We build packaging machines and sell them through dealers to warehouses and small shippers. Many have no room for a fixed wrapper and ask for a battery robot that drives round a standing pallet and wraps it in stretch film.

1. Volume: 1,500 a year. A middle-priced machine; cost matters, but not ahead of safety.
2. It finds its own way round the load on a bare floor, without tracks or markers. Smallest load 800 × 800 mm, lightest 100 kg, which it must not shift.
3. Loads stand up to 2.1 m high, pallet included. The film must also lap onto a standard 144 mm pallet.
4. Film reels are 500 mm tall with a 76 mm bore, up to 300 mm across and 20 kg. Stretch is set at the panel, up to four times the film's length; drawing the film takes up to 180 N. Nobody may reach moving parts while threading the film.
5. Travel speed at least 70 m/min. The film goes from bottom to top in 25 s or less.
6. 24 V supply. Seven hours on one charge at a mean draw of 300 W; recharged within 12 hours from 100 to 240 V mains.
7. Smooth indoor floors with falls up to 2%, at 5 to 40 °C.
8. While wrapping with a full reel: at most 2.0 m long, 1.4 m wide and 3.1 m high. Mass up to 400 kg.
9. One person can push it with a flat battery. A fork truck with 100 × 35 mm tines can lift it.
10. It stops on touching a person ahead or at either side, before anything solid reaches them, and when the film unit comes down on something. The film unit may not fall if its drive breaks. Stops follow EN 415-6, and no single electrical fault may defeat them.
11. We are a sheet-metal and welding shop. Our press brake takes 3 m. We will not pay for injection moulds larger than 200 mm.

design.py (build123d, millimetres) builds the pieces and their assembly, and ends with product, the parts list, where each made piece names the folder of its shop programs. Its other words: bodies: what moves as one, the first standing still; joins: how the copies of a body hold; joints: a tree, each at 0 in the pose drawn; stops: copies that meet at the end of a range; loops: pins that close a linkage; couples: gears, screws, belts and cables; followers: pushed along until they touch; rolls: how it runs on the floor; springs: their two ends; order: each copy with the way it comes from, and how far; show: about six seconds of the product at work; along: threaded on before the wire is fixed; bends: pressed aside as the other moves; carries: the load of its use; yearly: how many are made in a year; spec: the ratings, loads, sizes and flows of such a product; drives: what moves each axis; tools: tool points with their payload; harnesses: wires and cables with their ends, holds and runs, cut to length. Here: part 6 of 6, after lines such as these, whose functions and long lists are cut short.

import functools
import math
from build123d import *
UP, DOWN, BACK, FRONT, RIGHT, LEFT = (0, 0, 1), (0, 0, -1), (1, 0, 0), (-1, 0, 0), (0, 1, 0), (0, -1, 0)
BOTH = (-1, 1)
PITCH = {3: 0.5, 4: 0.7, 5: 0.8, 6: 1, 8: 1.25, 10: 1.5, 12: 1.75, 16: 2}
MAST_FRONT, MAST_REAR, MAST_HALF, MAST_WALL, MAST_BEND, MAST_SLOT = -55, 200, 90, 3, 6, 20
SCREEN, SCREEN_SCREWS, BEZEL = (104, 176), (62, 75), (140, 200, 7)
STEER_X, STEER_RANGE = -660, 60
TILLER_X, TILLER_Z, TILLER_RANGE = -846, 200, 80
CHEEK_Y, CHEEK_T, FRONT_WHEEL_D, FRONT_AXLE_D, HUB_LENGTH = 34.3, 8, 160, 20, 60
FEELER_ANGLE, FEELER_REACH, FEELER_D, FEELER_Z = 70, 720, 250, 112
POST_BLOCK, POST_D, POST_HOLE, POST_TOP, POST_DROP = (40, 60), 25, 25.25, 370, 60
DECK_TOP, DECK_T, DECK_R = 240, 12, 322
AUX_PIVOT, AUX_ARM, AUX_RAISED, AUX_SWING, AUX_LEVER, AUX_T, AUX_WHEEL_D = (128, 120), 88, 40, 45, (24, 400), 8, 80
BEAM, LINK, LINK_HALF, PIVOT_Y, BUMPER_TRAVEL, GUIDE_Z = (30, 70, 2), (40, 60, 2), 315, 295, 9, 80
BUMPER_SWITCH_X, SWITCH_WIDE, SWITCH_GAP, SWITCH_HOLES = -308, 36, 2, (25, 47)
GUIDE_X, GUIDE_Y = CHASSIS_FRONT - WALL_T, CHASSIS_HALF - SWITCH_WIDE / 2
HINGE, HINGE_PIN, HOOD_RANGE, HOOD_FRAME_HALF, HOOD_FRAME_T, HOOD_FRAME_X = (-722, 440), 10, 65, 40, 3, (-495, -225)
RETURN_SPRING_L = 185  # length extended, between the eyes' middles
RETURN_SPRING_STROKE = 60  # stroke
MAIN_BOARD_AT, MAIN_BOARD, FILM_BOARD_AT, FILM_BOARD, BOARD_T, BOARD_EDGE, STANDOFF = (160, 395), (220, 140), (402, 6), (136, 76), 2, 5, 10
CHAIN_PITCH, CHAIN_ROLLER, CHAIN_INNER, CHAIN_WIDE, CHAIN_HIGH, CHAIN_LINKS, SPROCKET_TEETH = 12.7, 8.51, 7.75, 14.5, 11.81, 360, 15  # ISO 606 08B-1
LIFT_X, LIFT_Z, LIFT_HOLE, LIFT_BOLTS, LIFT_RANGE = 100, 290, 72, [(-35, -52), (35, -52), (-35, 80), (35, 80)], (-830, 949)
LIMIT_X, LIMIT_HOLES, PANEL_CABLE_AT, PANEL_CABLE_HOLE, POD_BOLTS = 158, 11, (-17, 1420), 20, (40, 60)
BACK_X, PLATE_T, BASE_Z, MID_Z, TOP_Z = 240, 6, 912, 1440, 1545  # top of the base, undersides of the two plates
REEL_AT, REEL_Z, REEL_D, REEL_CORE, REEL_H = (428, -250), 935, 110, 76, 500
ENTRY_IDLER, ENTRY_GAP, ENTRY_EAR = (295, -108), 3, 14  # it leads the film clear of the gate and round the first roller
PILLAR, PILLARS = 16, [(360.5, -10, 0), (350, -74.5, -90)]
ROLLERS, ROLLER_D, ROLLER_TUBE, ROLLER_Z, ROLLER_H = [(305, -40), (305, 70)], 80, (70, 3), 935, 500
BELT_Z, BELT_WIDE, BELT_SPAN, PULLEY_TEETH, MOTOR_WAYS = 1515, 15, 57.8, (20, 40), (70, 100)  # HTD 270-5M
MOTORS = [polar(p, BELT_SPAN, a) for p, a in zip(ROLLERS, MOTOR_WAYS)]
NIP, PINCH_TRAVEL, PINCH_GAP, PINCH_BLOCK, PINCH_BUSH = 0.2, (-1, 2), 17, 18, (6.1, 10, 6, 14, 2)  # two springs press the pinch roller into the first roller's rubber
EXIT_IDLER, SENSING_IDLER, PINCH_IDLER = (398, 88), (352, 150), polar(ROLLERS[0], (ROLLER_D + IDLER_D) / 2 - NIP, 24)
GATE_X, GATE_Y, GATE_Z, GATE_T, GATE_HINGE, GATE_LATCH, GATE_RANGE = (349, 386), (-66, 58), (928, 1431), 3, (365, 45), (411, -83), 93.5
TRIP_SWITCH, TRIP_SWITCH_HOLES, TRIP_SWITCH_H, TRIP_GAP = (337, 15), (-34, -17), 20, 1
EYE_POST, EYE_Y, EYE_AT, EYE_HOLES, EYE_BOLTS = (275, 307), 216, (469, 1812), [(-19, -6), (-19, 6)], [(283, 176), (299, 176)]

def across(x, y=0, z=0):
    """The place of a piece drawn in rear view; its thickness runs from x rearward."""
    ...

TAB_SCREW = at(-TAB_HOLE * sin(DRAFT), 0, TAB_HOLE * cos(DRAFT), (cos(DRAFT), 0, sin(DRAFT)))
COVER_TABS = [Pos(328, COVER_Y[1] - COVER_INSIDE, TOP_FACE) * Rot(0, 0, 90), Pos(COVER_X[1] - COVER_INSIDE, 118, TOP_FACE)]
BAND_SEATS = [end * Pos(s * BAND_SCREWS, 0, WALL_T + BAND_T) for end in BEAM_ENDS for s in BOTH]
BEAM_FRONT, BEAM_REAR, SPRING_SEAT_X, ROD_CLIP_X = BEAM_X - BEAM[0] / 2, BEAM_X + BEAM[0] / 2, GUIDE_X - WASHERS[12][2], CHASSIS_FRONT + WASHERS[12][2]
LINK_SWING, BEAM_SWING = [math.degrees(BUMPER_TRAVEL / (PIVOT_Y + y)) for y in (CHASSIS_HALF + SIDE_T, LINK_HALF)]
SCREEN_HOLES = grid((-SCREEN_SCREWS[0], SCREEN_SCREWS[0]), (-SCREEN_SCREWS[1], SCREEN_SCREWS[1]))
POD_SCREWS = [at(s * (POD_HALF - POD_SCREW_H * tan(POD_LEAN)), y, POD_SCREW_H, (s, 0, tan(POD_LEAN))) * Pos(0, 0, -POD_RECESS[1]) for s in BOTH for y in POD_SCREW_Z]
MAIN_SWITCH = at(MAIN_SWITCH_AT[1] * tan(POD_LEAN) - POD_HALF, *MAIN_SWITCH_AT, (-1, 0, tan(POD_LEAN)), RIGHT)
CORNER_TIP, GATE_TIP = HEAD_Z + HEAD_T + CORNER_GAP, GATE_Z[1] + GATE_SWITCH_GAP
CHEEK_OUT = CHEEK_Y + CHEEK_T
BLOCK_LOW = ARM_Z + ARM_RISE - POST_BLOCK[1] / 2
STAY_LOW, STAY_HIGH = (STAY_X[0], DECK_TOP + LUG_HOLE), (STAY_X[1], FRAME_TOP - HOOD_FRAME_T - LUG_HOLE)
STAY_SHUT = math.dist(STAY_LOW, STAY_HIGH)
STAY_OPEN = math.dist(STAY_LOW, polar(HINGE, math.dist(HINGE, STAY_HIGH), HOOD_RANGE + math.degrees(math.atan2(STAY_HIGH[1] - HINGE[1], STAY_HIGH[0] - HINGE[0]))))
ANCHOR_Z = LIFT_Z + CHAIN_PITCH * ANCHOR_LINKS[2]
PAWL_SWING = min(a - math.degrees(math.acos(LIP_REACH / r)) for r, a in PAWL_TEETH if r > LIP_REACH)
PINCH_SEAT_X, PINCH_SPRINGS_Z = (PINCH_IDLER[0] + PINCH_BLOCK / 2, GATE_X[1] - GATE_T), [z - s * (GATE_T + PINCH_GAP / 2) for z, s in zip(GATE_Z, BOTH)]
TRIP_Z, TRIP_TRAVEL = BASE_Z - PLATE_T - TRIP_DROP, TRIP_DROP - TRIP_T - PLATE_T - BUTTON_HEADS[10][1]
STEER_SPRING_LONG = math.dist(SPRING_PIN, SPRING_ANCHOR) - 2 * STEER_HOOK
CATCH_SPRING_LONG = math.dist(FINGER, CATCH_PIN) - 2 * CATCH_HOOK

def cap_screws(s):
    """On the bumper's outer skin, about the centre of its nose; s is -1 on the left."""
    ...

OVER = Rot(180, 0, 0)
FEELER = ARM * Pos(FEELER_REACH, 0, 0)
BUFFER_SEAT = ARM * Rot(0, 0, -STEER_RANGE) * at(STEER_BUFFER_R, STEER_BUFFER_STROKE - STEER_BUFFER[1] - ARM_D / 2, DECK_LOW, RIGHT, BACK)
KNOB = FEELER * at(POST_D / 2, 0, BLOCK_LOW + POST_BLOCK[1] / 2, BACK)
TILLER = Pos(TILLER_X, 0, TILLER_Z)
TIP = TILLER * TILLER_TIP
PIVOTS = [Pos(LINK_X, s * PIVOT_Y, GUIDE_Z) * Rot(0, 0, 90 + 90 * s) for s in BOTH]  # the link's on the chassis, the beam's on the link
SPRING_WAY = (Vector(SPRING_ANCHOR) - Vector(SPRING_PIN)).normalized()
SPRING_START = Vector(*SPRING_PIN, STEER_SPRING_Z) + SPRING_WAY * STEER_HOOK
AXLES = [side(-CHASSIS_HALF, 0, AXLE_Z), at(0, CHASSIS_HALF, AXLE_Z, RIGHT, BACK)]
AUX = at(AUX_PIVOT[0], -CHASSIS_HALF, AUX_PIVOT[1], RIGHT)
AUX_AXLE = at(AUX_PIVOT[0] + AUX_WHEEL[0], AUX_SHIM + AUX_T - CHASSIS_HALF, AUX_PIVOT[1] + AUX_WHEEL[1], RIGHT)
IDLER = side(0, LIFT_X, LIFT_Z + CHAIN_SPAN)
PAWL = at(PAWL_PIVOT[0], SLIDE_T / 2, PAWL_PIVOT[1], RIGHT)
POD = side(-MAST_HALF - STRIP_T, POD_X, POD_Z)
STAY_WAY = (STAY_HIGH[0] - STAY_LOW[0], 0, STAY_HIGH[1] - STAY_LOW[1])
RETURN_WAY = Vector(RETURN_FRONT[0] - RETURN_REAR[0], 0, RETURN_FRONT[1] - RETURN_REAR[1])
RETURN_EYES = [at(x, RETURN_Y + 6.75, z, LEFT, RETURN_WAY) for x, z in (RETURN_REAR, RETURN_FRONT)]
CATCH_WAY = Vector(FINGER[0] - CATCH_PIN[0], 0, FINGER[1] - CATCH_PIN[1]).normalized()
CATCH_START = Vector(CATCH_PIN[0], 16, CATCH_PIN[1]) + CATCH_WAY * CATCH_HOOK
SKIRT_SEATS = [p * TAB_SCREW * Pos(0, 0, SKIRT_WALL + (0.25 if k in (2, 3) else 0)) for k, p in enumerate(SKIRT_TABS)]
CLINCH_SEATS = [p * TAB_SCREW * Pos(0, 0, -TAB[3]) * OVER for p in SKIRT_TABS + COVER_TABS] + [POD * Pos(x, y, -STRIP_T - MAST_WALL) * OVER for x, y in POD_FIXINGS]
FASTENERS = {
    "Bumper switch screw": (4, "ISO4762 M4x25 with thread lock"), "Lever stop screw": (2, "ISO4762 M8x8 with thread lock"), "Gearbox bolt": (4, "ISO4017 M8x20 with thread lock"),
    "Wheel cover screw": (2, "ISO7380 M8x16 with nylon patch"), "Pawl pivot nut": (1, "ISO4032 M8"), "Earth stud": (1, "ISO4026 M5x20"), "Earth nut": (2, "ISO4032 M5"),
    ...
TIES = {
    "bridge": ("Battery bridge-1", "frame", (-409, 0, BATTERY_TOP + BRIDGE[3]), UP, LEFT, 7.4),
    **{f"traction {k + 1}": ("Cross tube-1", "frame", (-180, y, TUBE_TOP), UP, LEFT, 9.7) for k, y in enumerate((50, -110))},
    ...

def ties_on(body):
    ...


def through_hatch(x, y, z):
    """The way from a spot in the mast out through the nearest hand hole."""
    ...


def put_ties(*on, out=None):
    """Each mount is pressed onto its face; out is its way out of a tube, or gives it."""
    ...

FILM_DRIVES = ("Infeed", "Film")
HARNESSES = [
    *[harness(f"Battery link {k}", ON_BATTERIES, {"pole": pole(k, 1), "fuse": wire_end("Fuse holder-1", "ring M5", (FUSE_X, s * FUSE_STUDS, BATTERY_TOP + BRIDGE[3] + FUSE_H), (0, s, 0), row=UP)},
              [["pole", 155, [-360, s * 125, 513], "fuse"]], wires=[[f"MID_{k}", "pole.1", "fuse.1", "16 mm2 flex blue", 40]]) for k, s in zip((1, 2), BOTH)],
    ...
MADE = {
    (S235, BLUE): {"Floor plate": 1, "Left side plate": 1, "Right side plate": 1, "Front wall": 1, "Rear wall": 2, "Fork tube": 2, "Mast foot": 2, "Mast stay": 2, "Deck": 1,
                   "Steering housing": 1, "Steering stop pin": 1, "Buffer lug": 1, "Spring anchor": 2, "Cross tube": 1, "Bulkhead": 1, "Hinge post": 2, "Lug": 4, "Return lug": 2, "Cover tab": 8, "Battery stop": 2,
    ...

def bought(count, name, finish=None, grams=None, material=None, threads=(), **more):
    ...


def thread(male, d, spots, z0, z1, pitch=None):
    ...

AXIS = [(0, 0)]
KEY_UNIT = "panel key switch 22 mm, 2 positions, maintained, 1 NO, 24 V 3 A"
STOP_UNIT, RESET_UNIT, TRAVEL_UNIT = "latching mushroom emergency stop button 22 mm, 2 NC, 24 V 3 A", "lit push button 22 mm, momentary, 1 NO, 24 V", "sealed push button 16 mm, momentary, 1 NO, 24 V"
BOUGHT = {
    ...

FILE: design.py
    "Gate switch": bought(1, "fail-safe inductive switch M12x1, PNP, 24 V 200 mA, range 4 mm, with locknut", "nickel", 28, "brass", thread(True, 12, AXIS, 0, GATE_TIP - MID_Z - PLATE_T, 1)),
    "Limit switch": bought(2, "inductive limit switch 40 x 26 x 14, PNP, 24 V, range 8 mm", "#d8a020 plastic", 40, "zinc", thread(False, 4, [(s * LIMIT_HOLES, 0) for s in BOTH], 0, 9)),
    "Corner switch": bought(1, "inductive switch M12x1, PNP, 24 V, range 4 mm, with locknut", "nickel", 40, "brass", thread(True, 12, AXIS, 0, -50, 1)),
    "Beacon": bought(1, "flashing LED beacon 24 V 3 W, M20 stem", "#f0a010 plastic", 70, "PC", thread(True, 20, AXIS, 0, -14, 1.5)),
    "Touch screen": bought(1, "7 inch colour touch screen terminal, 24 V 5 W, CAN", "#14181e plastic", 420, "aluminium", thread(False, 4, SCREEN_HOLES, 0, BEZEL[2] - 1)),
    # buttons and key switch are drawn at rest, without their strokes
    "Emergency stop button": bought(1, STOP_UNIT, "#d03018 plastic", 28, "PA6", thread(True, 22, AXIS, 0, -14, 1.5)),
    "Stop contacts": bought(1, STOP_UNIT, "grey plastic", 30, "PA6", thread(False, 22, AXIS, 0, -13, 1.5)),
    "Stop legend plate": bought(1, "yellow legend plate 60 for a 22 mm button", "#e8c020 plastic", 3, "PC"),
    "Reset button": bought(1, RESET_UNIT, "white plastic", 12, "PA6", thread(True, 22, AXIS, 0, -14, 1.5)),
    "Reset contacts": bought(1, RESET_UNIT, "grey plastic", 30, "PA6", thread(False, 22, AXIS, 0, -13, 1.5)),
    "Key switch": bought(1, KEY_UNIT, "black plastic", 36, "zinc", thread(True, 22, AXIS, 0, -14, 1.5)),
    "Key contacts": bought(1, KEY_UNIT, "grey plastic", 30, "PA6", thread(False, 22, AXIS, 0, -13, 1.5)),
    "Travel button": bought(2, TRAVEL_UNIT, "grey plastic", 10, "PA6", thread(True, 16, AXIS, 0, -12, 1)),
    "Travel button nut": bought(2, TRAVEL_UNIT, "nickel", 3, "brass", thread(False, 16, AXIS, 0, 3, 1)),
    "Load cell": bought(1, "bending beam load cell 300 N, 1000 ohm, 5 V", "aluminium", 65, "aluminium"),
    "Photocell": bought(1, "infrared photocell, diffuse, PNP, 24 V, range 2 m", "black plastic", 60, "zinc", thread(False, 4, EYE_HOLES, 0, -9)),
    **{name: bought(6, "brass board standoff M3, 10 high, with a stud of 5", "brass", 2.2, "brass", thread(True, 3, AXIS, 0, -5) + thread(False, 3, AXIS, STANDOFF, STANDOFF - 7))
       for name in ("Main board standoff", "Film board standoff")},
    **{name: bought(count, size, "blackened steel" if "cover" in name.lower() or name in ("Pod screw", "Skirt screw", "Bumper screw") else None) for name, (count, size) in FASTENERS.items()},
    "Tie mount": bought(len(TIES), "self-adhesive cable tie mount 20 x 20", "black plastic", 0.8, "PA6"),
}
PIECES = {**{name: (count, {"folder": name.lower().replace(" ", "_"), "material": material, "finish": finish}) for (material, finish), names in MADE.items() for name, count in names.items()}, **BOUGHT}


def each(names):
    """'Deck, Lug-1-2' gives every copy of the deck and the first two lugs."""
    listed = [item.split("-") for item in names.split(", ")]
    return [f"{name}-{k}" for name, *numbers in listed for k in numbers or range(1, PIECES[name][0] + 1)]


def join(how, some, others):
    """Copy by copy, or shared out evenly where the first are more."""
    some, others = each(some), each(others)
    return [[copy, others[k * len(others) // len(some)], how] for k, copy in enumerate(some)]


def put(names, way=None, travel=150, **more):
    step = {"put": [names] if names.startswith("@") else each(names), **more}
    return {**step, "from": list(way), "travel": travel} if way else step


def put_pair(name, travel=150):
    """The first half of the copies from the left, the others from the right."""
    names = each(name)
    return [{"put": names[:len(names) // 2], "from": LEFT, "travel": travel}, {"put": names[len(names) // 2:], "from": RIGHT, "travel": travel}]


def put_along(name, spots, travel=60):
    """Each copy along its own axis."""
    return [put(f"{name}-{k + 1}", way_of(spot), travel) for k, spot in enumerate(spots)]


def put_clinch_nuts(*numbers):
    return [put(f"Clinch nut-{k}", way_of(CLINCH_SEATS[k - 1]), 30) for k in numbers]


def way_of(spot):
    return tuple(spot.z_axis.direction)


def group(name, *steps):
    return {"group": name, "steps": list(steps)}


def joint(name, kind, on, spot, axis, span=None, **more):
    """The joint moves the body of its own name."""
    return {"name": name, "type": kind, "on": on, "moves": name, "at": list(spot), "axis": list(axis), **({"range": list(span)} if span else {}), **more}


def idler_group(name, roller, shaft, spacers, k):
    ends = [(2 * k - 1, DOWN), (2 * k, UP)]
    return group(name, put(roller), put(shaft, UP, 700), *[put(f"Idler bearing outer ring-{n}, Idler bearing inner ring-{n}", way) for n, way in ends],
                 *[put(spacer, way) for spacer, way in zip(each(spacers), (DOWN, UP))])


def roller_group(k):
    return group(f"stretch roller {k}", put(f"Roller shaft-{k}"), put(f"Roller disc-{2 * k - 1}", DOWN), put(f"Roller disc-{2 * k}", UP), put(f"Roller tube-{k}", UP, 650), put(f"Roller sleeve-{k}", UP, 650))


SPROCKET_TURN = 360 / (SPROCKET_TEETH * CHAIN_PITCH)  # degrees for each mm of lift
product = {
    "name": "Self-propelled pallet wrapping robot",
    "yearly": 1500,
    "pieces": {name: words for name, (_, words) in PIECES.items()},
    "bodies": {
        "frame": each("Floor plate"),  # it takes the lift chain and the drag chain too, which run with the lift
        "traction": each("Traction shaft, Drive wheel, Wheel washer-1, Wheel nut-1, Wheel cover-1, Wheel cover washer-1, Wheel cover screw-1"),
        "free wheel": each("Free wheel"),
        "auxiliary lever": each("Auxiliary lever, Auxiliary axle, Auxiliary circlip"),
        "auxiliary wheel": each("Auxiliary wheel"),
        "steering": each("Steering plate, Steering spindle, Steering cheek, Tiller stop bar, Spring anchor-2, Steering bearing inner ring, Steering spacer, Spindle circlip, Front axle, Front wheel bearings, "
                         "Front axle circlip, Cable bush-1-2, Return lug-1, Return spring spacer-1, Return spring screw-1, "
                         "Tiller pin, Tiller circlip, Feeler foot, Feeler arm, Feeler arm bolt, Feeler block") + ties_on("steering"),
        "left front wheel": each("Front wheel-1"),
        "right front wheel": each("Front wheel-2"),
        "tiller": each("Tiller tube, Tiller boss, Grip half, Tiller bush, Tiller cap, Tiller cap screw, Travel button, Travel button nut, Return lug-2, Return spring spacer-2, Return spring screw-2") + ties_on("tiller"),
        "return swing": each("Return spring tube"),
        "return stroke": each("Return spring rod"),
        "feeler clamp": each("Star knob"),
        "feeler height": each("Feeler post, Feeler wheel bearings, Feeler wheel circlip, Feeler post circlip"),
        "feeler wheel": each("Feeler wheel"),
        "bumper link": each("Bumper link, Bumper boss, Bumper bush"),
        "bumper": each("Bumper beam, Bumper end plate, Bumper lug-3-4, Bumper pin-2, Bumper pin screw-3-4, Bumper band, Bumper shell, Bumper screw, Left bumper cap, Right bumper cap, Reflector, "
                       "Bumper cap screw, Bumper cap nut, Bumper rod, Rod washer-1-2, Bumper circlip"),  # the hoop's own folding is not drawn
        **{f"bumper switch {k}": each(f"Switch plunger-{k}") for k in (1, 2)},
        "hood": each("Hood frame, Hood, Hood panel, Lug-2, Stay screw-2"),
        "stay swing": each("Gas spring rod"),
        "stay stroke": each("Gas spring tube"),
        "lift sprocket": each("Lift shaft, Lift sprocket, Sprocket washer, Sprocket screw"),
        "idler sprocket": each("Idler sprocket"),
        "lift": each("Slide web, Slide bar, Drag arm, Guide shim, Guide block, Guide block washer, Guide block screw, Guide block nut, Keeper spacer, Chain keeper, Keeper screw, Catch block, Pawl pivot screw, Pawl pivot nut, "
                     "Catch spring screw, Catch spring nut, Catch spring, Moving chain bracket, Drag chain screw-1-2, Carriage frame, Reel arm doubler, Carriage bolt, Carriage nut, "
                     "Bearing plate, Motor plate, Plate screw, Pillar, Pillar screw, Belt guard, Guard screw, Trip plate screw, Trip switch, Trip switch screw, Gate switch, Cable bush-3, "
                     "Bearing unit, Bearing unit screw, Film belt, Infeed gearmotor, Film gearmotor, Film motor washer, Film motor screw, Idler shaft, Entry shaft, Idler bearing inner ring-1-2-3-4-7-8, Idler spacer, Entry spacer, Idler screw, Gate rod, "
                     "Gate spacer, Gate rod screw, Reel spindle, Spindle washer, Spindle screw, Load cell, Load cell guard, Load cell screw, Sensing shaft screw, Photocell bracket, "
                     "Photocell bracket screw, Photocell, Photocell screw, Film board standoff, Film board, Film board screw, Cover tab-7-8, Clinch nut-7-8, Carriage cover, Cover washer, Cover screw") + ties_on("lift"),
        "fall catch": each("Catch pawl, Catch finger screw"),
        **{f"stretch roller {k}": each(f"Roller shaft-{k}, Roller disc-{2 * k - 1}-{2 * k}, Roller tube-{k}, Roller sleeve-{k}, Roller key-{k}, Roller pulley-{k}, Pulley set screw-{k}, "
                                       f"Bearing unit insert-{k}-{k + 2}") for k in (1, 2)},
        **{f"film motor {k}": each(f"{FILM_DRIVES[k - 1]} motor shaft, Motor pulley-{k}, Pulley set screw-{k + 2}") for k in (1, 2)},
        "entry idler": each("Entry roller, Idler bearing outer ring-7-8"),
        "exit idler": each("Idler roller-1, Idler bearing outer ring-1-2"),
        "sensing roller": each("Idler roller-2, Idler bearing outer ring-3-4"),
        "trip plate": each("Trip plate"),
        "trip switch": each("Trip plunger"),
        "gate": each("Film gate, Pinch spring, Pinch spring screw, Gate latch, Gate latch nut"),
        "pinch slide": each("Pinch shaft, Pinch block, Pinch bush, Pinch shaft screw, Idler bearing inner ring-5-6"),
        "gate latch": each("Gate latch pin"),
        "pinch roller": each("Pinch roller, Idler bearing outer ring-5-6"),
        "reel holder": each("Lower reel hub, Reel tube, Upper reel hub, Needle bearing, Reel brake lining"),
        "reel": each("Film reel"),
    },
    # welds are MIG fillets, the mast's seam a MIG butt weld, the hood's frame is spot welded
    # the hood and the strip are bonded with elastic polyurethane, whose bead of 1.5 is not drawn
    "joins": [
        *join("weld", "Mast foot, Mast stay, Fork tube, Left side plate, Right side plate, Front wall", "Floor plate"),
        *join("weld", "Fork tube", "Mast foot"),
        *[pair for name in ("Front wall-1-1", "Rear wall", "Deck-1-1") for pair in join("weld", name, "Left side plate, Right side plate")],
        *join("weld", "Rear wall", "Mast foot"),
        *join("weld", "Deck", "Front wall"),
        *join("weld", "Bumper lug-1-2", "Left side plate"),
        *join("weld", "Bumper lug-3-4, Bumper end plate, Bumper rod", "Bumper beam"),
        *join("weld", "Bumper boss", "Bumper link"),
        *join("weld", "Stub axle", "Right side plate"),
        *join("weld", "Steering housing, Steering stop pin, Buffer lug, Spring anchor-1, Cross tube, Bulkhead, Hinge post, Lug-1, Cover tab-1-2-3-4, Battery stop", "Deck"),
        *join("weld", "Cover tab-5-6", "Cross tube"),
        *join("weld", "Steering spindle, Steering cheek, Spring anchor-2, Return lug-1", "Steering plate"),
        *join("weld", "Steering cheek", "Tiller stop bar"),
        *join("weld", "Tiller boss, Grip half, Return lug-2", "Tiller tube"),
        *join("weld", "Auxiliary axle", "Auxiliary lever"),
        *join("weld", "Feeler foot, Feeler block", "Feeler arm"),
        *join("weld", "Hood panel, Lug-2", "Hood frame"),
        *join("weld", "Nut plate", "Left mast half, Right mast half"),
        *join("weld", "Left mast half", "Right mast half"),
        *join("weld", "Lug-3-4", "Mast cap"),
        *join("weld", "Slide bar, Drag arm, Catch block", "Slide web"),
        *join("weld", "Reel arm doubler", "Carriage frame"),
        *join("weld", "Cover tab-7-8", "Motor plate"),
        *join("weld", "Pod weld nut", "Pod bracket"),
        *join("weld", "Roller disc", "Roller shaft"),
        *join("weld", "Roller disc", "Roller tube"),
        *join("weld", "Battery lid", "Battery"),  # heat-sealed by the battery's maker
        *join("overmould", "Roller sleeve", "Roller tube"),
        *join("glue", "Bumper shell", "Bumper band"),
        *join("glue", "Reel brake lining", "Lower reel hub"),
        *join("glue", "Battery pad", "Bulkhead"),
        *join("glue", "Hood", "Hood panel"),
        *join("glue", "Mast strip", "Left mast half"),
        *join("glue", "Reflector", "Left bumper cap, Right bumper cap"),
        *join("glue", "Lower reel hub, Upper reel hub", "Reel tube"),
        *[[f"Tie mount-{k + 1}", on, "glue"] for k, (on, *_) in enumerate(TIES.values())],
        *join("press", "Steering bearing outer ring", "Steering housing"),
        *join("press", "Idler bearing outer ring", "Idler roller, Pinch roller, Entry roller"),
        *join("press", "Needle bearing", "Lower reel hub, Upper reel hub"),
        *join("press", "Tiller bush", "Tiller boss"),
        *join("press", "Cable bush", "Steering spindle-1-1, Motor plate"),
        *join("press", "Clinch nut", "Cover tab, Left mast half-1-1"),
        *join("press", "Bumper bush", "Bumper boss"),
        *join("press", "Pinch block", "Pinch shaft"),
        *join("press", "Bearing unit insert", "Roller shaft-1-2-1-2"),  # a light fit against the shaft's shoulder, locked by the unit's own set screws
        *join("snap", "Spindle circlip, Feeler post circlip, Feeler wheel circlip, Bumper circlip, Auxiliary circlip", "Steering spindle, Feeler post-1-1, Bumper rod, Auxiliary axle"),
        *join("snap", "Front axle circlip, Idler circlip, Tiller circlip, Hood circlip", "Front axle, Idler axle, Tiller pin, Hood pin"),
    ],
    "joints": [
        joint("traction", "hinge", "frame", AXLES[0].position, LEFT),
        joint("free wheel", "hinge", "frame", AXLES[1].position, LEFT),
        joint("auxiliary lever", "hinge", "frame", AUX.position, LEFT, (0, AUX_SWING), holds_by=each("Lever disc spring, Auxiliary lever")),
        joint("auxiliary wheel", "hinge", "auxiliary lever", AUX_AXLE.position, LEFT),
        joint("steering", "hinge", "frame", (STEER_X, 0, DECK_TOP), UP, (-STEER_RANGE, STEER_RANGE), holds_by="load"),  # its spring turns it until the feeler meets the pallet, which is not drawn
        *[joint(f"{name} front wheel", "hinge", "steering", (STEER_X, s * (CHEEK_OUT + HUB_LENGTH / 2), FRONT_WHEEL_D / 2), LEFT) for name, s in zip(("left", "right"), BOTH)],
        joint("tiller", "hinge", "steering", TILLER.position, LEFT, (0, TILLER_RANGE), holds_by=each("Return spring tube, Return spring rod")),  # held upright only; lowered, it lies on the stop bar
        joint("return swing", "hinge", "steering", RETURN_EYES[0].position, LEFT),
        joint("return stroke", "slide", "return swing", RETURN_EYES[1].position, RETURN_WAY.normalized(), [RETURN_SPRING_L - RETURN_WAY.length - stroke for stroke in (RETURN_SPRING_STROKE, 0)]),
        joint("feeler clamp", "screw", "steering", KNOB.position, way_of(KNOB), (0, 7 * 360), pitch=PITCH[8], comes_out=True),
        # the round post can also turn in its block while the knob is slack
        joint("feeler height", "slide", "steering", (FEELER * Pos(0, 0, BLOCK_LOW)).position, UP, (-POST_DROP, BLOCK_LOW - FEELER_Z - HUB_LENGTH), after={"feeler clamp": 360}, holds_by=each("Star knob, Feeler post")),
        joint("feeler wheel", "hinge", "feeler height", (FEELER * Pos(0, 0, FEELER_Z)).position, UP),
        joint("bumper link", "hinge", "frame", PIVOTS[0].position, DOWN, (0, LINK_SWING)),
        joint("bumper", "hinge", "bumper link", PIVOTS[1].position, UP, (0, BEAM_SWING)),
        *[joint(f"bumper switch {k}", "slide", "frame", (BUMPER_SWITCH_X, s * GUIDE_Y, GUIDE_Z), BACK, (0, BUMPER_TRAVEL - SWITCH_GAP + 1)) for k, s in zip((1, 2), BOTH)],
        joint("hood", "hinge", "frame", (HINGE[0], 0, HINGE[1]), LEFT, (0, HOOD_RANGE), after={"tiller": TILLER_RANGE}, holds_by=each("Gas spring tube, Gas spring rod")),
        joint("stay swing", "hinge", "frame", (STAY_LOW[0], 0, STAY_LOW[1]), LEFT),
        joint("stay stroke", "slide", "stay swing", (STAY_HIGH[0], 0, STAY_HIGH[1]), Vector(STAY_WAY).normalized(), (0, STAY_OPEN - STAY_SHUT)),
        joint("lift", "slide", "frame", (MAST_REAR, 0, ANCHOR_Z), UP, LIFT_RANGE),
        joint("lift sprocket", "hinge", "frame", (LIFT_X, 0, LIFT_Z), LEFT),
        joint("idler sprocket", "hinge", "frame", IDLER.position, LEFT),
        joint("fall catch", "hinge", "lift", PAWL.position, LEFT, (0, PAWL_SWING)),  # the taut chain holds it at 0; it swings only if the chain breaks or goes slack
        *[joint(f"stretch roller {k + 1}", "hinge", "lift", (*spot, BELT_Z), UP) for k, spot in enumerate(ROLLERS)],
        *[joint(f"film motor {k + 1}", "hinge", "lift", (*spot, BELT_Z), UP) for k, spot in enumerate(MOTORS)],
        joint("entry idler", "hinge", "lift", (*ENTRY_IDLER, ROLLER_Z), UP),
        joint("exit idler", "hinge", "lift", (*EXIT_IDLER, ROLLER_Z), UP),
        joint("sensing roller", "hinge", "lift", (*SENSING_IDLER, ROLLER_Z), UP),
        joint("gate", "hinge", "lift", (*GATE_HINGE, ROLLER_Z), UP, (0, GATE_RANGE), after={"gate latch": 5}, holds_by=each("Gate latch pin, Carriage frame")),
        joint("gate latch", "slide", "gate", (*GATE_LATCH, ROLLER_Z), UP, (0, 5)),
        joint("pinch slide", "slide", "gate", (*PINCH_IDLER, sum(GATE_Z) / 2), BACK, PINCH_TRAVEL),
        joint("pinch roller", "hinge", "pinch slide", (*PINCH_IDLER, ROLLER_Z), UP),
        joint("trip plate", "slide", "lift", (*TRIP_SWITCH, TRIP_Z), UP, (0, TRIP_TRAVEL), holds_by="load"),  # it tilts on its screws too
        joint("trip switch", "slide", "lift", (*TRIP_SWITCH, BASE_Z), UP, (0, TRIP_TRAVEL)),
        joint("reel holder", "hinge", "lift", (*REEL_AT, REEL_Z), UP),  # like the three idlers it is turned by the film, which is not drawn
        joint("reel", "slide", "reel holder", (*REEL_AT, REEL_Z), UP, (0, REEL_H), loose=True),
    ],
    "stops": [{"joint": name, "at": value, "between": each(pair)} for name, value, pair in (
        ("steering", -STEER_RANGE, "Steering plate, Steering stop pin"), ("steering", STEER_RANGE, "Steering plate, Steering stop pin"),
        ("tiller", 0, "Tiller tube, Tiller stop bar"), ("tiller", TILLER_RANGE, "Tiller tube, Tiller stop bar"),
        ("auxiliary lever", 0, "Auxiliary lever, Lever stop screw-1"), ("auxiliary lever", AUX_SWING, "Auxiliary lever, Lever stop screw-2"),
        ("feeler height", -POST_DROP, "Feeler post circlip, Feeler block"), ("feeler height", BLOCK_LOW - FEELER_Z - HUB_LENGTH, "Feeler wheel bearings, Feeler block"),
        ("bumper link", 0, "Rod washer-2, Front wall"), ("bumper link", LINK_SWING, "Bumper link, Front wall"),
        ("bumper", 0, "Rod washer-1, Front wall"), ("bumper", BEAM_SWING, "Bumper beam, Bumper link"),
        ("trip plate", 0, "Trip plate, Trip plate screw-1"), ("trip plate", TRIP_TRAVEL, "Trip plate, Spindle screw-1"),
        *[("pinch slide", end, "Pinch bush-1, Film gate") for end in PINCH_TRAVEL],
        ("hood", 0, "Hood frame, Rubber buffer-2"), ("hood", HOOD_RANGE, "Gas spring tube, Gas spring rod"),
        ("lift", LIFT_RANGE[0], "Slide web, Rubber buffer-1"), ("lift", LIFT_RANGE[1], "Slide web, Rubber buffer-3"),
        ("fall catch", PAWL_SWING, "Catch pawl, Right mast half"), ("gate", GATE_RANGE, "Film gate, Idler roller-1"))],
    "loops": [{"between": ["stay stroke", "hood"], "at": [STAY_HIGH[0], 0, STAY_HIGH[1]], "axis": LEFT},
              {"between": ["return stroke", "tiller"], "at": list(RETURN_EYES[1].position), "axis": LEFT}],
    "couples": [
        {"follows": "lift sprocket", "drive": "lift", "ratio": SPROCKET_TURN, "between": each("Lift sprocket, Slide web"), "belt": "Lift chain-1"},
        {"follows": "idler sprocket", "drive": "lift sprocket", "between": each("Idler sprocket, Lift sprocket"), "belt": "Lift chain-1"},
        *[{"follows": f"film motor {k}", "drive": f"stretch roller {k}", "between": each(f"Motor pulley-{k}, Roller pulley-{k}"), "belt": f"Film belt-{k}"} for k in (1, 2)],
        {"follows": "pinch roller", "drive": "stretch roller 1", "between": each("Pinch roller, Roller sleeve-1"), "friction": True},
    ],
    "followers": [{"joint": f"bumper switch {k}", "between": each(f"Switch plunger-{k}, Bumper rod-{k}"), "toward": -1} for k in (1, 2)]
                 + [{"joint": "trip switch", "between": each("Trip plunger, Trip plate"), "toward": -1}],
    "bends": [each("Steering buffer, Feeler arm")],
    "springs": [
        {"copy": "Steering spring-1", "from": ["steering", list(SPRING_START)], "to": ["frame", list(SPRING_START + SPRING_WAY * STEER_SPRING_LONG)]},
        *[{"copy": f"Bumper spring-{k}", "from": ["bumper", [BEAM_REAR, s * GUIDE_Y, GUIDE_Z]], "to": ["frame", [SPRING_SEAT_X, s * GUIDE_Y, GUIDE_Z]]} for k, s in zip((1, 2), BOTH)],
        *[{"copy": f"Pinch spring-{k + 1}", "from": ["pinch slide", [PINCH_SEAT_X[0], PINCH_IDLER[1], z]], "to": ["gate", [PINCH_SEAT_X[1], PINCH_IDLER[1], z]]} for k, z in enumerate(PINCH_SPRINGS_Z)],
        {"copy": "Catch spring-1", "from": ["lift", list(CATCH_START)], "to": ["fall catch", list(CATCH_START + CATCH_WAY * CATCH_SPRING_LONG)]},
    ],
    "rolls": {"along": FRONT, "driven_by": "traction",
              "wheels": [["traction", "Drive wheel-1"], ["free wheel", "Free wheel-1"], ["left front wheel", "Front wheel-1"], ["right front wheel", "Front wheel-2"]]},
    "drives": [
        {"joint": "traction", "by": each("Traction gearmotor, Traction shaft"), "rated": 27, "peak": 70, "speed": 510, "brake": True},  # the tiller's buttons give a third of this speed
        {"joint": "lift", "by": each("Lift gearmotor, Lift shaft"), "rated": 1200, "peak": 1900, "speed": 83, "brake": True},
        {"joint": "stretch roller 1", "by": each("Infeed gearmotor, Infeed motor shaft"), "rated": 11, "peak": 20, "speed": 900},  # it holds the film back; the current that it returns feeds the other motor
        {"joint": "stretch roller 2", "by": each("Film gearmotor, Film motor shaft"), "rated": 8, "peak": 14, "speed": 1285},
    ],
    "tools": [{"on": "Lower reel hub-1", "at": [*REEL_AT, REEL_Z], "payload_kg": 20}],
    "carries": [{"on": ["Lower reel hub-1"], "newtons": 200}],
    "harnesses": HARNESSES,
    # clinch nuts are pressed in before their pieces are welded, and each weldment is coated before anything is fitted to it
    # "wound": the chain is closed by its connecting link once the lift drive is in; the belts slip on while their motors are slid in
    "order": [
        put("Floor plate"), put("Mast foot, Mast stay", UP), put("Fork tube", UP, 800), put("Left side plate", LEFT), put("Right side plate", RIGHT), put("Front wall", FRONT),
        put("Bumper lug-1-2", LEFT), put("Stub axle", RIGHT), put("Rear wall", BACK),
        group("deck", put("Deck"), put("Steering housing, Hinge post, Lug-1, Cover tab-1-2-3-4, Battery stop, Bulkhead", UP), put("Steering stop pin, Buffer lug, Spring anchor-1", DOWN), put("Cross tube", BACK), put("Cover tab-5-6", UP),
              *put_clinch_nuts(*range(1, 7))),
        put("@deck", UP, 700),
        put("Rubber buffer-1-2", UP, 800), put("Rubber buffer-4-5", DOWN), put("Steering buffer", way_of(BUFFER_SEAT)), put("Rear wall screw", BACK),
        put("Steering bearing outer ring-1, Steering bearing inner ring-1", DOWN), put("Steering spacer", UP, 300), put("Steering bearing outer ring-2, Steering bearing inner ring-2", UP, 300),
        group("feeler", put("Feeler arm"), put("Feeler foot", DOWN), put("Feeler block", way_of(KNOB)), put("Feeler post", DOWN, 200), put("Feeler post circlip", UP),
              put("Feeler wheel, Feeler wheel bearings", DOWN), put("Feeler wheel circlip", DOWN), put("Star knob", way_of(KNOB))),
        group("steering head", put("Steering plate"), put("Steering spindle, Spring anchor-2", UP), put("Steering cheek, Return lug-1", DOWN), put("Tiller stop bar", FRONT),
              put("Cable bush-1", DOWN), put("Cable bush-2", UP), put("Return spring spacer-1", DOWN), put("Return spring tube, Return spring rod", DOWN), put("Return spring screw-1", RIGHT), put("Front axle", LEFT, 250),
              put("Front wheel-1, Front wheel bearings-1", LEFT), put("Front wheel-2, Front wheel bearings-2", RIGHT), *put_pair("Front axle circlip"),
              put("@feeler", UP), put("Feeler arm bolt", UP), *put_ties("Steering cheek-2", out=[0, 0, -200])),
        put("@steering head", DOWN, 300), put("Spindle circlip", UP, 300), put("Steering spring", path=[list(SPRING_WAY.cross(Vector(UP)) * 35), [28, -60, 0], [0, -500, 0]]), put("Corner switch", UP),
        group("bumper link", put("Bumper link"), put("Bumper boss", UP), put("Bumper bush-1-3", DOWN), put("Bumper bush-2-4", UP), put("Bumper pin", UP)),
        group("hoop", put("Bumper band"), put("Bumper shell", UP, 200), put("Left bumper cap, Right bumper cap", UP, 200),
              *put_along("Bumper cap screw", cap_screws(-1) + cap_screws(1)), *put_along("Bumper cap nut", [p * OVER for p in cap_screws(-1) + cap_screws(1)]), put("Reflector", UP)),
        group("bumper", put("Bumper beam"), *put_pair("Bumper end plate"), put("Bumper lug-3", DOWN), put("Bumper lug-4", UP), put("Bumper rod", BACK), put("@bumper link", BACK),
              put("Bumper pin screw-3", DOWN), put("Bumper pin screw-4", UP), put("Bumper spring", BACK), put("Rod washer-3-4", BACK), put("@hoop", UP, 200), *put_along("Bumper screw", BAND_SEATS)),
        put("@bumper", path=[[-50, 0, 0], [0, 0, -300]]), put("Bumper pin screw-1", DOWN), put("Bumper pin screw-2", path=[[0, 0, 55], [0, -200, 0]]),
        *[put(name, path=[[220, 0, 0], [0, 0, 700]]) for name in ("Rod washer-1-2", "Bumper circlip", "Bumper switch-1, Switch plunger-1", "Bumper switch-2, Switch plunger-2")], *put_pair("Bumper switch screw"),
        put("Lever shim", path=[[0, 40, 0], [0, 0, 700]]),

        group("auxiliary wheel", put("Auxiliary lever"), put("Auxiliary axle", RIGHT), put("Auxiliary wheel", RIGHT), put("Auxiliary circlip", RIGHT)),
        put("@auxiliary wheel", UP, 700),
        put("Lever disc spring", path=[[0, 40, 0], [0, 0, 700]]), put("Lever pivot screw, Lever stop screw", path=[[0, 40, 0], [0, 0, 700]]),

        group("chain idler", put("Idler axle"), put("Idler sprocket, Idler sprocket bearing", LEFT), *put_pair("Idler circlip"), put("Tensioning screw", UP)),
        group("slide", put("Slide web"), put("Slide bar", BACK), put("Drag arm", LEFT), put("Catch block", RIGHT),
              *put_pair("Guide shim"), *put_pair("Guide block"), *put_pair("Guide block washer"), put("Guide block screw", LEFT), put("Guide block nut", RIGHT),
              put("Catch pawl", RIGHT), put("Pawl pivot screw, Catch finger screw", RIGHT), put("Pawl pivot nut", path=[[0, -20, 0], [-100, 0, 0]]),
              put("Catch spring screw", LEFT), put("Catch spring", FRONT, 200), put("Catch spring nut", RIGHT),
              put("@chain idler", UP), put("Lift chain", in_place="wound"), put("Keeper spacer", RIGHT), put("Chain keeper", RIGHT), put("Keeper screw", RIGHT),
              *put_ties("Drag arm-1"), put("Drag chain, Fixed chain bracket, Moving chain bracket", FRONT), put("Drag chain screw-1-2", LEFT)),
        group("left mast half", put("Left mast half"), put("Nut plate-1-2", RIGHT), *put_clinch_nuts(9, 10)),
        group("mast", put("Right mast half"), put("Nut plate-3-4", LEFT), put("@left mast half", LEFT),
              put("Limit switch-1", DOWN, 500), put("Limit switch-2", UP, 400), put("Limit switch screw, Grommet", LEFT), put("Edge trim", FRONT),
              *put_ties("Left mast half-1", "Right mast half-1", out=through_hatch), put("Mast strip", LEFT), put("@slide", UP, 2400), put("Drag chain screw-3-4", RIGHT)),
        put("@mast", UP, 800), put("Mast stay screw", BACK), put("Mast shim", path=[[-105, 0, 0], [0, 0, 2600]]), *put_pair("Mast washer", 300), *put_pair("Mast bolt", 300),
        group("lift drive", put("Lift gearmotor, Lift shaft"), put("Lift sprocket", LEFT), put("Sprocket washer", LEFT), put("Sprocket screw", LEFT)),
        put("@lift drive", RIGHT, 125), put("Lift gearmotor bolt", path=[[0, 130, 0], [0, 0, 700]]),
        group("mast cap", put("Mast cap"), put("Lug-3-4", DOWN), put("Beacon", UP), put("Rubber buffer-3", DOWN)),
        put("@mast cap", UP), *put_pair("Mast cap screw"), put("Tensioning nut", UP), put("Tensioning locknut", UP), put("Hatch cover", RIGHT), put("Hatch screw", RIGHT),

        put("Traction gearmotor, Traction shaft", UP, 600), put("Gearbox bolt", LEFT), put("Drive wheel", LEFT), put("Free wheel, Free wheel bearings", RIGHT),
        *put_pair("Wheel washer"), *put_pair("Wheel nut"), *put_pair("Wheel cover"), *put_pair("Wheel cover washer"), *put_pair("Wheel cover screw"),

        roller_group(1), roller_group(2),
        idler_group("exit idler", "Idler roller-1", "Idler shaft-1", "Idler spacer-1-2", 1), idler_group("sensing roller", "Idler roller-2", "Idler shaft-2", "Idler spacer-3-4", 2),
        idler_group("pinch roller", "Pinch roller", "Pinch shaft", "Pinch block", 3), idler_group("entry idler", "Entry roller", "Entry shaft", "Entry spacer", 4),
        group("gate", put("Film gate"), put("Pinch spring screw", BACK), put("Pinch spring", FRONT), put("@pinch roller", FRONT), put("Pinch bush-1", DOWN), put("Pinch bush-2", UP),
              put("Pinch shaft screw-1", DOWN), put("Pinch shaft screw-2", UP), put("Gate rod", UP, 600), put("Gate spacer", DOWN), put("Idler spacer-5", UP)),
        group("bearing plate", put("Bearing plate"), put("Gate switch", UP), put("Pillar", UP), put("Pillar screw-1-2", DOWN)),
        group("motor plate", put("Motor plate"), put("Cover tab-7-8", UP), *put_clinch_nuts(7, 8), put("Cable bush-3", UP), *[put(f"{name} gearmotor, {name} motor shaft", UP) for name in FILM_DRIVES],
              put("Film motor washer", DOWN), put("Film motor screw, Motor pulley", DOWN),
              put("Pulley set screw-3-4", BACK), put("Load cell", UP), put("Load cell guard", UP), put("Load cell screw, Film board standoff", UP),
              put("Photocell bracket", DOWN), put("Photocell bracket screw", DOWN), put("Photocell", RIGHT), put("Photocell screw", LEFT), *put_ties("Motor plate-1", "Photocell bracket-1")),
        group("reel holder", put("Reel tube"), put("Lower reel hub", DOWN), put("Upper reel hub", UP), put("Needle bearing-1", DOWN), put("Needle bearing-2", UP), put("Reel brake lining", DOWN)),
        group("carriage", put("Carriage frame"), put("Reel arm doubler", DOWN), *[put(f"Bearing unit-{k}, Bearing unit insert-{k}", UP, 700) for k in (1, 2)], put("Bearing unit screw-1-2-3-4", UP, 700),
              put("Trip switch, Trip plunger", UP, 700), put("Trip switch screw", UP, 700), *put_ties("Carriage frame-1"),
              put("@stretch roller 1", UP, 700), put("@stretch roller 2", UP, 700), put("@bearing plate", UP), put("Plate screw-1-2", FRONT),
              *[put(f"Bearing unit-{k}, Bearing unit insert-{k}", UP) for k in (3, 4)], put("Bearing unit screw-5-6-7-8", UP),
              put("@gate", BACK, 250), put("Gate rod screw-1", DOWN), put("Gate rod screw-2", UP), put("Gate latch nut", LEFT, 300), put("Gate latch, Gate latch pin", path=[[0, 0, 40], [0, -300, 0]]),
              put("Roller key", BACK), put("Roller pulley", UP), put("Pulley set screw-1-2", BACK),
              put("@motor plate", UP), put("Film belt", in_place="wound"), put("Plate screw-3-4", FRONT), put("Pillar screw-3-4", UP, 350),
              put("Belt guard", BACK, 250), *put_along("Guard screw", [Rot(0, 0, a) * across(0) for *_, a in PILLARS]), put("@exit idler", BACK), put("@sensing roller", BACK, 200), put("@entry idler", LEFT),
              put("Idler screw-1-2-4", DOWN), put("Idler screw-3-5, Sensing shaft screw", UP, 350), put("Film board", UP, 350), put("Film board screw", UP, 350),
              put("Reel spindle", UP), put("Spindle screw-1", DOWN), put("@reel holder", UP, 550), put("Spindle washer", UP), put("Spindle screw-2", UP), put("Trip plate", DOWN), put("Trip plate screw", DOWN)),
        put("@carriage", BACK), put("Carriage bolt", FRONT, 350), *[put(f"Carriage nut-{pair}", path=[[13, 0, 0], [0, s * 250, 0]]) for pair, s in zip(("1-2", "3-4"), BOTH)],

        put("Charger, Contactor, Battery socket, Main board standoff", path=[[70, 0, 0], [0, 0, 400]]), put("Charger screw, Contactor screw, Socket screw, Earth stud", BACK, 100), put("Earth nut-1", BACK, 100),
        *put_ties("Cross tube-1", "Deck-1", out=[0, 0, 400]), put("Main board", path=[[30, 0, 0], [0, 0, 400]]), put("Main board screw", BACK, 100), put("Earth nut-2", BACK, 100),
        group("pod bracket", put("Pod bracket"), *put_along("Pod weld nut", [POD * p * OVER for p in POD_SCREWS], 30)), put("@pod bracket", LEFT), put("Pod bracket screw", LEFT),
        group("pod", put("Panel pod"), put("Touch screen, Reset button, Stop legend plate", LEFT), put("Emergency stop button", LEFT), put("Screen screw, Reset contacts, Stop contacts", RIGHT),
              put("Key switch", way_of(POD * MAIN_SWITCH)), put("Key contacts", way_of(POD * MAIN_SWITCH * OVER), 30)),
        put("@pod", LEFT), *put_along("Pod screw", [POD * p for p in POD_SCREWS]),
        put("Gas spring rod, Gas spring tube", LEFT, 400), put("Stay screw-1", LEFT, 400),
        put("Battery pad", UP, 400), *[put(f"Battery-{k}, Battery lid-{k}", UP, 400) for k in (1, 2)], put("Battery angle", UP, 350), put("Battery angle screw", UP, 350),
        put("Battery bridge", UP), put("Bridge screw", FRONT, 100), *put_ties("Battery bridge-1"), put("Fuse holder", UP), put("Fuse holder screw", UP),
        put("Skirt", path=[[-36, 0, 0], [0, 0, 600]]), *put_along("Skirt washer", SKIRT_SEATS), *put_along("Skirt screw", SKIRT_SEATS),
        group("hood", put("Hood frame"), put("Lug-2", DOWN), put("Hood panel", UP), put("Hood", UP, 500)),
        put("@hood", path=[[0, 0, 330], [-1000, 0, 0]]), put("Hood pin", LEFT, 400), *[put(f"Hood circlip-{k}", path=[[0, s * 10, 0], [-60, 0, 0]]) for k, s in zip((1, 2), BOTH)],
        put("Stay screw-2", path=[[0, -130, 0], [900, 0, 0]]),
        put("Carriage cover", UP, 350), *put_along("Cover washer", [p * TAB_SCREW for p in COVER_TABS]), *put_along("Cover screw", [p * TAB_SCREW for p in COVER_TABS]),
        group("tiller cap", put("Tiller cap"), put("Travel button", way_of(TIP)), put("Travel button nut", way_of(TIP * OVER))),
        group("tiller", put("Tiller tube"), put("Tiller boss", LEFT), put("Return lug-2", DOWN), *put_pair("Grip half"), *put_pair("Tiller bush"), *put_ties("Tiller tube-1", out=[0, 0, -100])),
        put("@tiller", UP), put("Tiller pin", LEFT), *put_pair("Tiller circlip"), put("Return spring spacer-2", DOWN), put("Return spring screw-2", path=[[0, 90, 0], [0, 0, 900]]),
        put("@tiller cap", way_of(TIP)), *put_pair("Tiller cap screw", 12),
        put("Film reel", UP, 550),
    ],
    "show": [
        {"move": {"lift": LIFT_RANGE[0], "traction": 200, "stretch roller 1": 360, "stretch roller 2": -1080, "reel holder": 360, "feeler wheel": 200}, "seconds": 2, "steady": True},
        {"move": {"lift": 0, "traction": 400, "steering": -40, "stretch roller 1": 720, "stretch roller 2": -2160, "reel holder": 720, "feeler wheel": 400}, "seconds": 2, "steady": True},
        {"move": {"lift": LIFT_RANGE[1], "traction": 600, "steering": 0, "stretch roller 1": 1080, "stretch roller 2": -3240, "reel holder": 1080, "feeler wheel": 600}, "seconds": 2, "steady": True},
    ],
    "spec": {"size": [1800, 1207, None], "grams": 360000, "volts": 24, "watts": 300, "run_hours": 7, "celsius": [5, 40], "ambient": 40},
}
